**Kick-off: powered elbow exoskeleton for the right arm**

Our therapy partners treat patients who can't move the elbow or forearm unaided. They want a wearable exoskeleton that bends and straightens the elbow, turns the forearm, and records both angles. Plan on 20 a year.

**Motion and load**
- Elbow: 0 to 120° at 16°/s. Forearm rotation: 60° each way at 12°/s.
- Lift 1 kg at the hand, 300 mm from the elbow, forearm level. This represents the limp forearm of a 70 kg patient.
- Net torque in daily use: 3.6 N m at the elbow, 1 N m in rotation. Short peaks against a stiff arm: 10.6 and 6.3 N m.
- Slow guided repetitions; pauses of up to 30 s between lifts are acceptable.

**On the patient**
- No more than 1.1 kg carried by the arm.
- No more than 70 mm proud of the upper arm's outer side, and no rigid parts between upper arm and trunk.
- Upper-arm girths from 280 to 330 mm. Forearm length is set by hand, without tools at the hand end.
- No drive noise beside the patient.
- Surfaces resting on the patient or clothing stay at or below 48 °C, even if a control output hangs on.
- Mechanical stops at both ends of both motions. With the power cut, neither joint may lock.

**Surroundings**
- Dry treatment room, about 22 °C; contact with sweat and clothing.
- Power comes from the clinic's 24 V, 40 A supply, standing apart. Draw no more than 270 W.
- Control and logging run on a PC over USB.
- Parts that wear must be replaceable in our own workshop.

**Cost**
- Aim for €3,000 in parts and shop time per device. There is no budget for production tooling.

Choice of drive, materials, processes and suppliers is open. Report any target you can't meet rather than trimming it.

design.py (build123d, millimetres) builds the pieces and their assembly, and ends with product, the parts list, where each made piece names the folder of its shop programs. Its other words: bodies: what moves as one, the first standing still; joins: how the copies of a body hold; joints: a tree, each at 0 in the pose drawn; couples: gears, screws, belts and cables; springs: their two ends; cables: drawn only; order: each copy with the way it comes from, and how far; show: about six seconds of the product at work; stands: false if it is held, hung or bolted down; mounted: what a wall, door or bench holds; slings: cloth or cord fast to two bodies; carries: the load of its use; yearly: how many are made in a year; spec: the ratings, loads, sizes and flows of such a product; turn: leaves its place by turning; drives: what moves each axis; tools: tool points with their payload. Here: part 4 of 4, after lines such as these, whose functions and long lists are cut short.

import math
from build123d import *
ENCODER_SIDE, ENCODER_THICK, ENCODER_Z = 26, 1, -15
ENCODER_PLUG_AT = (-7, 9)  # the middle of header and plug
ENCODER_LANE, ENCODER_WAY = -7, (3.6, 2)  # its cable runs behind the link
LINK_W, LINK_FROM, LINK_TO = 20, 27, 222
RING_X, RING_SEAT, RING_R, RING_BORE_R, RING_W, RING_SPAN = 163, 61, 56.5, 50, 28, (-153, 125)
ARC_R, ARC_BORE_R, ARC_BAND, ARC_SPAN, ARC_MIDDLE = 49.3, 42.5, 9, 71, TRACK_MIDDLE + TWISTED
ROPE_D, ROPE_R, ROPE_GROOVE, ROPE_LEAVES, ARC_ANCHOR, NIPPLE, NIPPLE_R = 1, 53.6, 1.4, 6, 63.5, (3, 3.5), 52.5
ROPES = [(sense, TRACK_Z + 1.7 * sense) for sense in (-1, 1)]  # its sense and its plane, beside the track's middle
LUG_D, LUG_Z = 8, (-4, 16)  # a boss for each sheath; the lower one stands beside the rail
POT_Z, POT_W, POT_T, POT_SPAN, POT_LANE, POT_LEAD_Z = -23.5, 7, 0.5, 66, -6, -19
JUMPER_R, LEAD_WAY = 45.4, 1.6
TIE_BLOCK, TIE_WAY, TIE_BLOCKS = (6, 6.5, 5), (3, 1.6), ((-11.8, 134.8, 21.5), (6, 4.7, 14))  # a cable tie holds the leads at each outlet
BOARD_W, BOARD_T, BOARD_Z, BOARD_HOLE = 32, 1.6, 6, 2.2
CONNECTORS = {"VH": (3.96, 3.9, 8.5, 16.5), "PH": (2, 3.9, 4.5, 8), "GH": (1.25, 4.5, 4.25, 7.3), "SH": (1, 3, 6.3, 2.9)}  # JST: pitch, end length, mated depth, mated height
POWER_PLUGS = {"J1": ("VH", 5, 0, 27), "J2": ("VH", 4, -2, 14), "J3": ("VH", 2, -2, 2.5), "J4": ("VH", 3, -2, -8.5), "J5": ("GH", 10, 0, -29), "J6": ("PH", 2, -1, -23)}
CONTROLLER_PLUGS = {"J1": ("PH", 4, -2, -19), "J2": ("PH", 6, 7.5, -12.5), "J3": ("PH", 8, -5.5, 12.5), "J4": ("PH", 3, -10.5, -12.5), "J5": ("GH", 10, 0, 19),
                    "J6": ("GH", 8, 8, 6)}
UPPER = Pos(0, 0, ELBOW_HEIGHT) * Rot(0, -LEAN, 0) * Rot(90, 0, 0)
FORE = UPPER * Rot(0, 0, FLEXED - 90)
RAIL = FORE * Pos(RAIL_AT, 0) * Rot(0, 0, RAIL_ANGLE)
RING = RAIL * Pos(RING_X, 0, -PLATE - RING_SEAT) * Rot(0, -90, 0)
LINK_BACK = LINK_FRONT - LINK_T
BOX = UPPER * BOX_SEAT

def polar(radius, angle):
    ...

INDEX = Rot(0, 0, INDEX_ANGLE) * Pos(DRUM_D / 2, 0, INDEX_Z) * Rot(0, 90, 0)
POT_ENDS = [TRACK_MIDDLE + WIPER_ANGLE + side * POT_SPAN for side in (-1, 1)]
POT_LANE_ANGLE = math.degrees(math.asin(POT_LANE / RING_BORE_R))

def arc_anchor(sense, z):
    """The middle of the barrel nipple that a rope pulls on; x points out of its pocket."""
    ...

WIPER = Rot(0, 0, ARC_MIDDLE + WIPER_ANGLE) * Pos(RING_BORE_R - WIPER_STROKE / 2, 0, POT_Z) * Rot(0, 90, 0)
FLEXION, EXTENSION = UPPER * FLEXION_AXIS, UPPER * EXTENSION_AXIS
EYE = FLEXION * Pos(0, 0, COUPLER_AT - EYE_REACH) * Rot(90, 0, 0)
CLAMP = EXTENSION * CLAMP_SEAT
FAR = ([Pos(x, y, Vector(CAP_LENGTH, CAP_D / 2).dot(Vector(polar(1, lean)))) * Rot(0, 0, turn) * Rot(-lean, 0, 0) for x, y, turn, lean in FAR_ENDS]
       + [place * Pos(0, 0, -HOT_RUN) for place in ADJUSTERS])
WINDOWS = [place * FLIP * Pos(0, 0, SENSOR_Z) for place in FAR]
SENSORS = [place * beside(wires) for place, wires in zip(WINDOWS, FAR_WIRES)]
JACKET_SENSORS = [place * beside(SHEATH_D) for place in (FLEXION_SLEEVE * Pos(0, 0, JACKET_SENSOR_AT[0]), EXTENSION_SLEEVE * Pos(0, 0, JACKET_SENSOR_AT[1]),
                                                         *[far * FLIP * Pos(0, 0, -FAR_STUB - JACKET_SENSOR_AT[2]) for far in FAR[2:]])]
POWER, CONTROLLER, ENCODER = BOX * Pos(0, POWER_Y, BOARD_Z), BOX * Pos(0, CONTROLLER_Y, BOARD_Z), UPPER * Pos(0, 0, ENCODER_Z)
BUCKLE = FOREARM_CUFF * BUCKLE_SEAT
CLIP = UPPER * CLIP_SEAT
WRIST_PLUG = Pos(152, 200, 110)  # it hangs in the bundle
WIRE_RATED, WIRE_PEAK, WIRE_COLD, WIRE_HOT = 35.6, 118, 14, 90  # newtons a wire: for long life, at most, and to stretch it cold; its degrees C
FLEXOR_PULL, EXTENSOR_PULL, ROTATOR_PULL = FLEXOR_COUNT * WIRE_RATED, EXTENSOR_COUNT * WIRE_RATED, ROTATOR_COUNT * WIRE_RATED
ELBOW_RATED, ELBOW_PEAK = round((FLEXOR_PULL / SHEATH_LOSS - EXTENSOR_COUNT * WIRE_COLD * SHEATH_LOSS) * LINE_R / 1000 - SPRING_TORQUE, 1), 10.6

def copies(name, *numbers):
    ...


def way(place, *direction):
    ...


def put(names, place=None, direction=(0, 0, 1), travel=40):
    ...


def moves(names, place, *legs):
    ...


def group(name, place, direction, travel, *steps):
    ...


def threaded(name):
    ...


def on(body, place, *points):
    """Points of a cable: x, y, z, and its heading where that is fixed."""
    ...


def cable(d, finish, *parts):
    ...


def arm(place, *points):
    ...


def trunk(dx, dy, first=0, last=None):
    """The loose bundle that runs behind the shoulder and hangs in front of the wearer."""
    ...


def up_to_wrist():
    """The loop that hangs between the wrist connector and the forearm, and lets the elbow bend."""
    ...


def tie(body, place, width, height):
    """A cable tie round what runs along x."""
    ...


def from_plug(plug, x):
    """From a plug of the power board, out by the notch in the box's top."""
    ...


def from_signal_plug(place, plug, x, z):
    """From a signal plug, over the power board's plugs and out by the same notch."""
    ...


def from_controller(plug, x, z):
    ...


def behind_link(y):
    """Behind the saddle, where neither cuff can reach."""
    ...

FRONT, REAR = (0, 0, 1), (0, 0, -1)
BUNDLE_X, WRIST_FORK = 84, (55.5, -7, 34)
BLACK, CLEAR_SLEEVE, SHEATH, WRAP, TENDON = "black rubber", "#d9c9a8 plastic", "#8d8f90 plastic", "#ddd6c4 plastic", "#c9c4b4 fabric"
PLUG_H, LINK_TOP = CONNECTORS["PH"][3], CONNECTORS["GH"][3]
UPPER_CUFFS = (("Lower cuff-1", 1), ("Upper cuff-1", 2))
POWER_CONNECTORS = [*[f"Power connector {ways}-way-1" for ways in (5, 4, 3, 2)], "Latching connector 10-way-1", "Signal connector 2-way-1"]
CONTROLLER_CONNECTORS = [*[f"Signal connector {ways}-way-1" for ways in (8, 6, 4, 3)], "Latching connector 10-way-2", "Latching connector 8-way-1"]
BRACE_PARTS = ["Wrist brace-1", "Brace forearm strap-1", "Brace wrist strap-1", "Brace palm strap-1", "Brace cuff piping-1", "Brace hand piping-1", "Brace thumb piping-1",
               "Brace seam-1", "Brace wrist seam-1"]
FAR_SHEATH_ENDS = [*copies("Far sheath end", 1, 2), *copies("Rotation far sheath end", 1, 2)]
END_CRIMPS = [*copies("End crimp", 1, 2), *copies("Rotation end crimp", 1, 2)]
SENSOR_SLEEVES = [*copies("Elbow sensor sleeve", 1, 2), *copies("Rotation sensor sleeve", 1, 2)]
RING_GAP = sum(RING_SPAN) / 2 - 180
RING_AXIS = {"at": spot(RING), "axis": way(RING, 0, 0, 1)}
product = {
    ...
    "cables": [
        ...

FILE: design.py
        *[cable(1.4, BLACK, from_controller("J2", 3 + dx, 6), behind_link(128.5 - dx), arm(UPPER, (0, 128.5 - dx, LINK_BACK - 2, -1, 0, 0)),
                arm(UPPER * Pos(ENCODER_LANE + dx, 0, LINK_BACK - 1), *[(0, y, 0, 0, -1, 0) for y in (122, 72, LINK_FROM)]),
                arm(ENCODER * Pos(*ENCODER_PLUG_AT), (dx, CONNECTORS["SH"][2] / 2, ENCODER_THICK + 1, 0, -1, 0))) for dx in (-0.75, 0.75)],  # two twisted pairs
        *[cable(1.2, BLACK, arm(CONTROLLER * Pos(*CONTROLLER_PLUGS["J5"][2:], BOARD_T), (x, 0, LINK_TOP, *FRONT), (x / 2 + 1, 7, LINK_TOP + 7, 0, 1, 0)),
                arm(POWER * Pos(*POWER_PLUGS["J5"][2:], BOARD_T), (x, 0, LINK_TOP, *REAR))) for x in (-5, -2.5, 0, 2.5, 5)],  # five pairs between the boards
        # the potentiometer's cable and a 24 V lead to the wrist connector, the wrist cable from there, and its cores at the ring
        cable(2.8, BLACK, from_signal_plug(CONTROLLER, CONTROLLER_PLUGS["J4"], -15, 26), trunk(5, 5, 0, -2), arm(WRIST_PLUG, (2, 0, 12, *REAR))),
        cable(1.4, BLACK, from_plug("J4", -16), trunk(8, 7, 0, -2), arm(WRIST_PLUG, (-3, 0, 12, *REAR))),
        cable(3.2, BLACK, up_to_wrist(), on("forearm", RING, (*WRIST_FORK, *REAR))),
        cable(1, BLACK, on("forearm", RING, (*WRIST_FORK, *REAR), (RING_SEAT - LEAD_WAY / 2, POT_LANE, LUG_Z[1], *REAR),
                             (RING_SEAT - LEAD_WAY / 2, POT_LANE, POT_LEAD_Z + 3, *REAR), (RING_SEAT - 5, POT_LANE, POT_LEAD_Z - 0.5, -1, 0, 0),
                             *[(*polar(RING_BORE_R + 0.65, a), POT_LEAD_Z, *polar(-1, a + 90), 0) for a in (POT_LANE_ANGLE - 3, POT_ENDS[0] / 2, POT_ENDS[0] + 3)],
                             (*polar(RING_BORE_R + POT_T, POT_ENDS[0]), POT_Z + 2, *REAR))),
        cable(1.2, BLACK, on("forearm", RING, (*WRIST_FORK, *REAR), (51, -7, 27, -1, 0, 0),  # a loop that follows the hand through its range
                               (*polar(46, -8), 52, *FRONT), (*polar(46, -14), 59, 0, -1, 0), (*polar(46, -21), 50, *REAR)),
              on("hand", RING, (*polar(JUMPER_R, ARC_MIDDLE), ARC_BAND - 1, *REAR))),
        *[cable(1.2, BLACK, on("hand", RING, *[(*polar(JUMPER_R, ARC_MIDDLE - sense * a), ARC_BAND - LEAD_WAY / 2) for a in range(0, int(ARC_ANCHOR), 14)],
                               *[(*polar(JUMPER_R, ARC_MIDDLE - sense * ARC_ANCHOR), level, *REAR) for level in (ARC_BAND - 4, z + 3)]),
                on("hand", RING * arc_anchor(sense, z), (-NIPPLE[0] / 2, 0, 0, 1, 0, 0))) for sense, z in ROPES],
        # cable ties: at both outlets of the box, and through the rail's slot round the wrist cable and the upper sheath
        tie("upper arm", BOX * Pos(*TIE_BLOCKS[0]) * Pos(0, 0, 4.4) * Rot(0, 0, 90), 9, 8.8),
        tie("upper arm", BOX * Pos(*TIE_BLOCKS[1]) * Pos(0, 0, -4.4) * Rot(0, 0, 90), 9, 8.8),
        tie("forearm", RAIL * Pos(BUNDLE_X, -5, -5.5), 19, 12.5),
    ],
    "order": [
        put("Housing-1"), put(copies("Stop pin", 1, 2), UPPER),
        put(["Bearing outer ring-2", "Bearing inner ring-2"], UPPER, REAR), put("Outer spacer-1", UPPER, REAR), put("Inner spacer-1", UPPER, REAR),
        put(["Bearing outer ring-1", "Bearing inner ring-1"], UPPER, REAR),
        put("Circlip-1", UPPER, REAR), put("Shaft-1", UPPER, REAR), put("Magnet-1", UPPER, REAR), put("Return spring-1", UPPER),
        {"group": "pulley", "steps": [put("Drum-1"), put("Index pin-1", FORE * INDEX), put("Anchor pin-1", UPPER, REAR), put("Forearm plate-1", UPPER, REAR),
                                      put(copies("Drum screw", 1, 2, 3, 4), UPPER, REAR)]},
        put("@pulley", UPPER),
        put("Axle washer-1", UPPER), put("Axle bolt-1", UPPER), put("Upper link-1", UPPER, REAR), put(copies("Link screw", 1, 2), UPPER, REAR),
        *group("encoder", UPPER, REAR, 30, put("Inner cover-1"), put("Encoder board-1", UPPER), put("Encoder connector-1", UPPER),
               put(copies("Encoder screw", 1, 2), UPPER)),
        put(copies("Cover screw", 1, 2, 3), UPPER, REAR),
        *[step for name, n in UPPER_CUFFS
          for step in group(f"cuff {n}", UPPER, REAR, 30, put(name), put(copies("Insert M4", 2 * n - 1, 2 * n), UPPER), put(f"Cuff pad-{n}", UPPER, REAR))],
        put(copies("Washer M4", 1, 2, 3, 4), UPPER), put([*copies("Cuff screw", 1, 2), *copies("Cuff bolt", 1, 2)], UPPER),
        *group("saddle", UPPER, FRONT, 30, put("Saddle-1"), put(copies("Dowel", 1, 2), UPPER)),
        *group("crossbar", UPPER, FRONT, 30, put("Crossbar-1"), put("Terminal-1", FLEXION), put("Terminal-2", EXTENSION), put("Lock screw-1", UPPER),
               put("Lock screw-2", UPPER, REAR),
               put("Ring lug-1", CLIP), put("Button screw-1", CLIP), put("Flexion sheath end-1", FLEXION, FRONT, 60),
               put("Extension sheath end-1", EXTENSION, FRONT, 60),
               put("Flexion wires-1", FLEXION, REAR, 40), put("Coupler-1", FLEXION, REAR), put("Eye-1", FLEXION, REAR), put("Eye sheave-1", FLEXION, REAR),
               put("Eye screw-1", EYE, REAR), put("Washer M4-11", EYE), put("Wing nut-1", EYE),
               put("Extension wires-1", EXTENSION, REAR, 60), put("Line clamp-1", CLAMP, (0, -1, 0)), put("Ring lug-2", CLAMP),
               put("Clamp nut-1", CLAMP), put("Clamp screw-1", CLAMP)),
        put("Crossbar screw-1", UPPER), put("Crossbar washer-1", UPPER, REAR), put("Crossbar nut-1", UPPER, REAR), put("Box spacer-1", UPPER),
        {"group": "control box", "steps": [
            put("Box-1"), put(copies("Insert M3", 1, 2), BOX, REAR),
            *group("power", BOX, FRONT, 40, put("Power board-1"), put(POWER_CONNECTORS, BOX)),
            *group("controller", BOX, FRONT, 40, put("Controller board-1"), put(CONTROLLER_CONNECTORS, BOX)),
            put(copies("Board screw", *range(1, 9)), BOX), put(["Cable boot-1", "USB boot-1"], BOX), put("Lid-1", BOX),
            put(copies("Lid screw", 1, 2, 3), BOX, REAR),
            put("Box bracket-1", BOX, REAR), put("Button screw-2", BOX, REAR)]},
        moves("@control box", UPPER, (0, 10, 0), (0, 0, 60)),
        put("Box screw-1", UPPER, REAR),
        *group("rail", UPPER, REAR, 30, put("Rail-1"), put("Rail guard-1", RAIL, (0, -1, 0))),
        put("Washer M4-10", UPPER, REAR), put("Rail bolt-1", UPPER, REAR), put("Washer M4-9", UPPER), put("Wing nut-2", UPPER),
        *group("forearm cuff", UPPER, REAR, 30, put("Forearm cuff-1"), put(copies("Insert M4", 5, 6), UPPER), put("Cuff pad-3", UPPER, REAR)),
        put(copies("Washer M4", 5, 6), UPPER), put(copies("Rail screw", 1, 2), UPPER),
        *group("hand ring", UPPER, REAR, 30, put("Ring guide-1"), put(copies("Insert M4", 7, 8), UPPER),
               put("Potentiometer-1", RING, (*polar(-1, sum(POT_ENDS) / 2), 0), 40),
               put(copies("Rotation sheath end", 1, 2), RING),
               {"group": "hand arc", "steps": [put("Hand arc-1"), *[put(f"Rotation wire end-{k + 1}", RING * arc_anchor(*ROPES[k]), (1, 0, 0)) for k in (0, 1)],
                                               put("Wiper-1", RING * WIPER, FRONT, 20), put("Arc hook tape-1", RING, (-1, 0, 0), 20)]},
               {**moves("@hand arc", RING, (*polar(-22, RING_GAP), 0), (0, 0, 60)), "turn": {**RING_AXIS, "angle": RING_GAP - ARC_MIDDLE}},
               put("Stop screw-1", RING, REAR), moves(BRACE_PARTS, RING, (-8, 7, 0), (0, 0, -130))),
        threaded("Hand strap-1"), threaded("Hand hook tape-1"),
        put(copies("Washer M4", 7, 8), UPPER), put(copies("Wing screw", 1, 2), UPPER),
        put("Elbow sleeve-1", UPPER, REAR, 120), put("Forearm sleeve-1", UPPER, REAR, 120),
        *[threaded(f"{name}-{n}") for n in (1, 2) for name in ("Arm strap", "Strap hook tape")],
        put(["Buckle socket-1", "Buckle plug-1"], BUCKLE), threaded("Buckle loop-1"), threaded("Forearm strap-1"),
        *[step for k, place in enumerate(FAR) for step in (put(f"Terminal-{k + 3}", Pos()), put(FAR_SHEATH_ENDS[k], place),
                                                           put(f"End cap-{k + 1}", place, REAR), put(SENSOR_SLEEVES[k], WINDOWS[k], (0, 1, 0)),
                                                           put(END_CRIMPS[k], place, REAR), moves(f"Thermistor-{k + 1}", SENSORS[k], (0, 0, -1.7), (0, 10, 0)),
                                                           put(f"Jacket thermistor-{k + 1}", JACKET_SENSORS[k], (0, 1, 0), 3))],
        *[put([f"Adjuster {part}-{n}" for part in ("barrel", "screw", "nut")], Pos()) for n in (1, 2)],
        put(["Supply plug-1", "Supply fuse-1", "USB plug-1", "Wrist connector-1"], Pos()), put(["Stop button grip-1", "Stop button head-1"], Pos()),
    ],
    "show": [{"move": {"elbow": 70}, "seconds": 1.8}, {"move": {"forearm rotation": 62}, "seconds": 0.9}, {"move": {"forearm rotation": -50}, "seconds": 1.2},
             {"move": {"elbow": -30, "forearm rotation": 0}, "seconds": 1.8}, {"move": {"elbow": 0}, "seconds": 0.8}],
    "stands": False, "mounted": ["Lower cuff-1", "Upper cuff-1"],  # on the wearer's upper arm
    "carries": [{"on": ["Hand arc-1"], "newtons": 10}],
    "spec": {"grams": 950, "volts": 24, "watts": 270,
             "hot": {"Flexion wires-1": WIRE_HOT, "Extension wires-1": WIRE_HOT},
             "loads": [{"on": "Terminal-1", "newtons": FLEXOR_PULL, "way": way(FLEXION, *REAR)},
                       {"on": "Terminal-2", "newtons": EXTENSOR_PULL, "way": way(EXTENSION, *REAR)},
                       {"joint": "elbow", "newton_metres": ELBOW_RATED},
                       {"joint": "forearm rotation", "newton_metres": round(ROTATOR_PULL * ROPE_R / 1000, 1)}]},
}
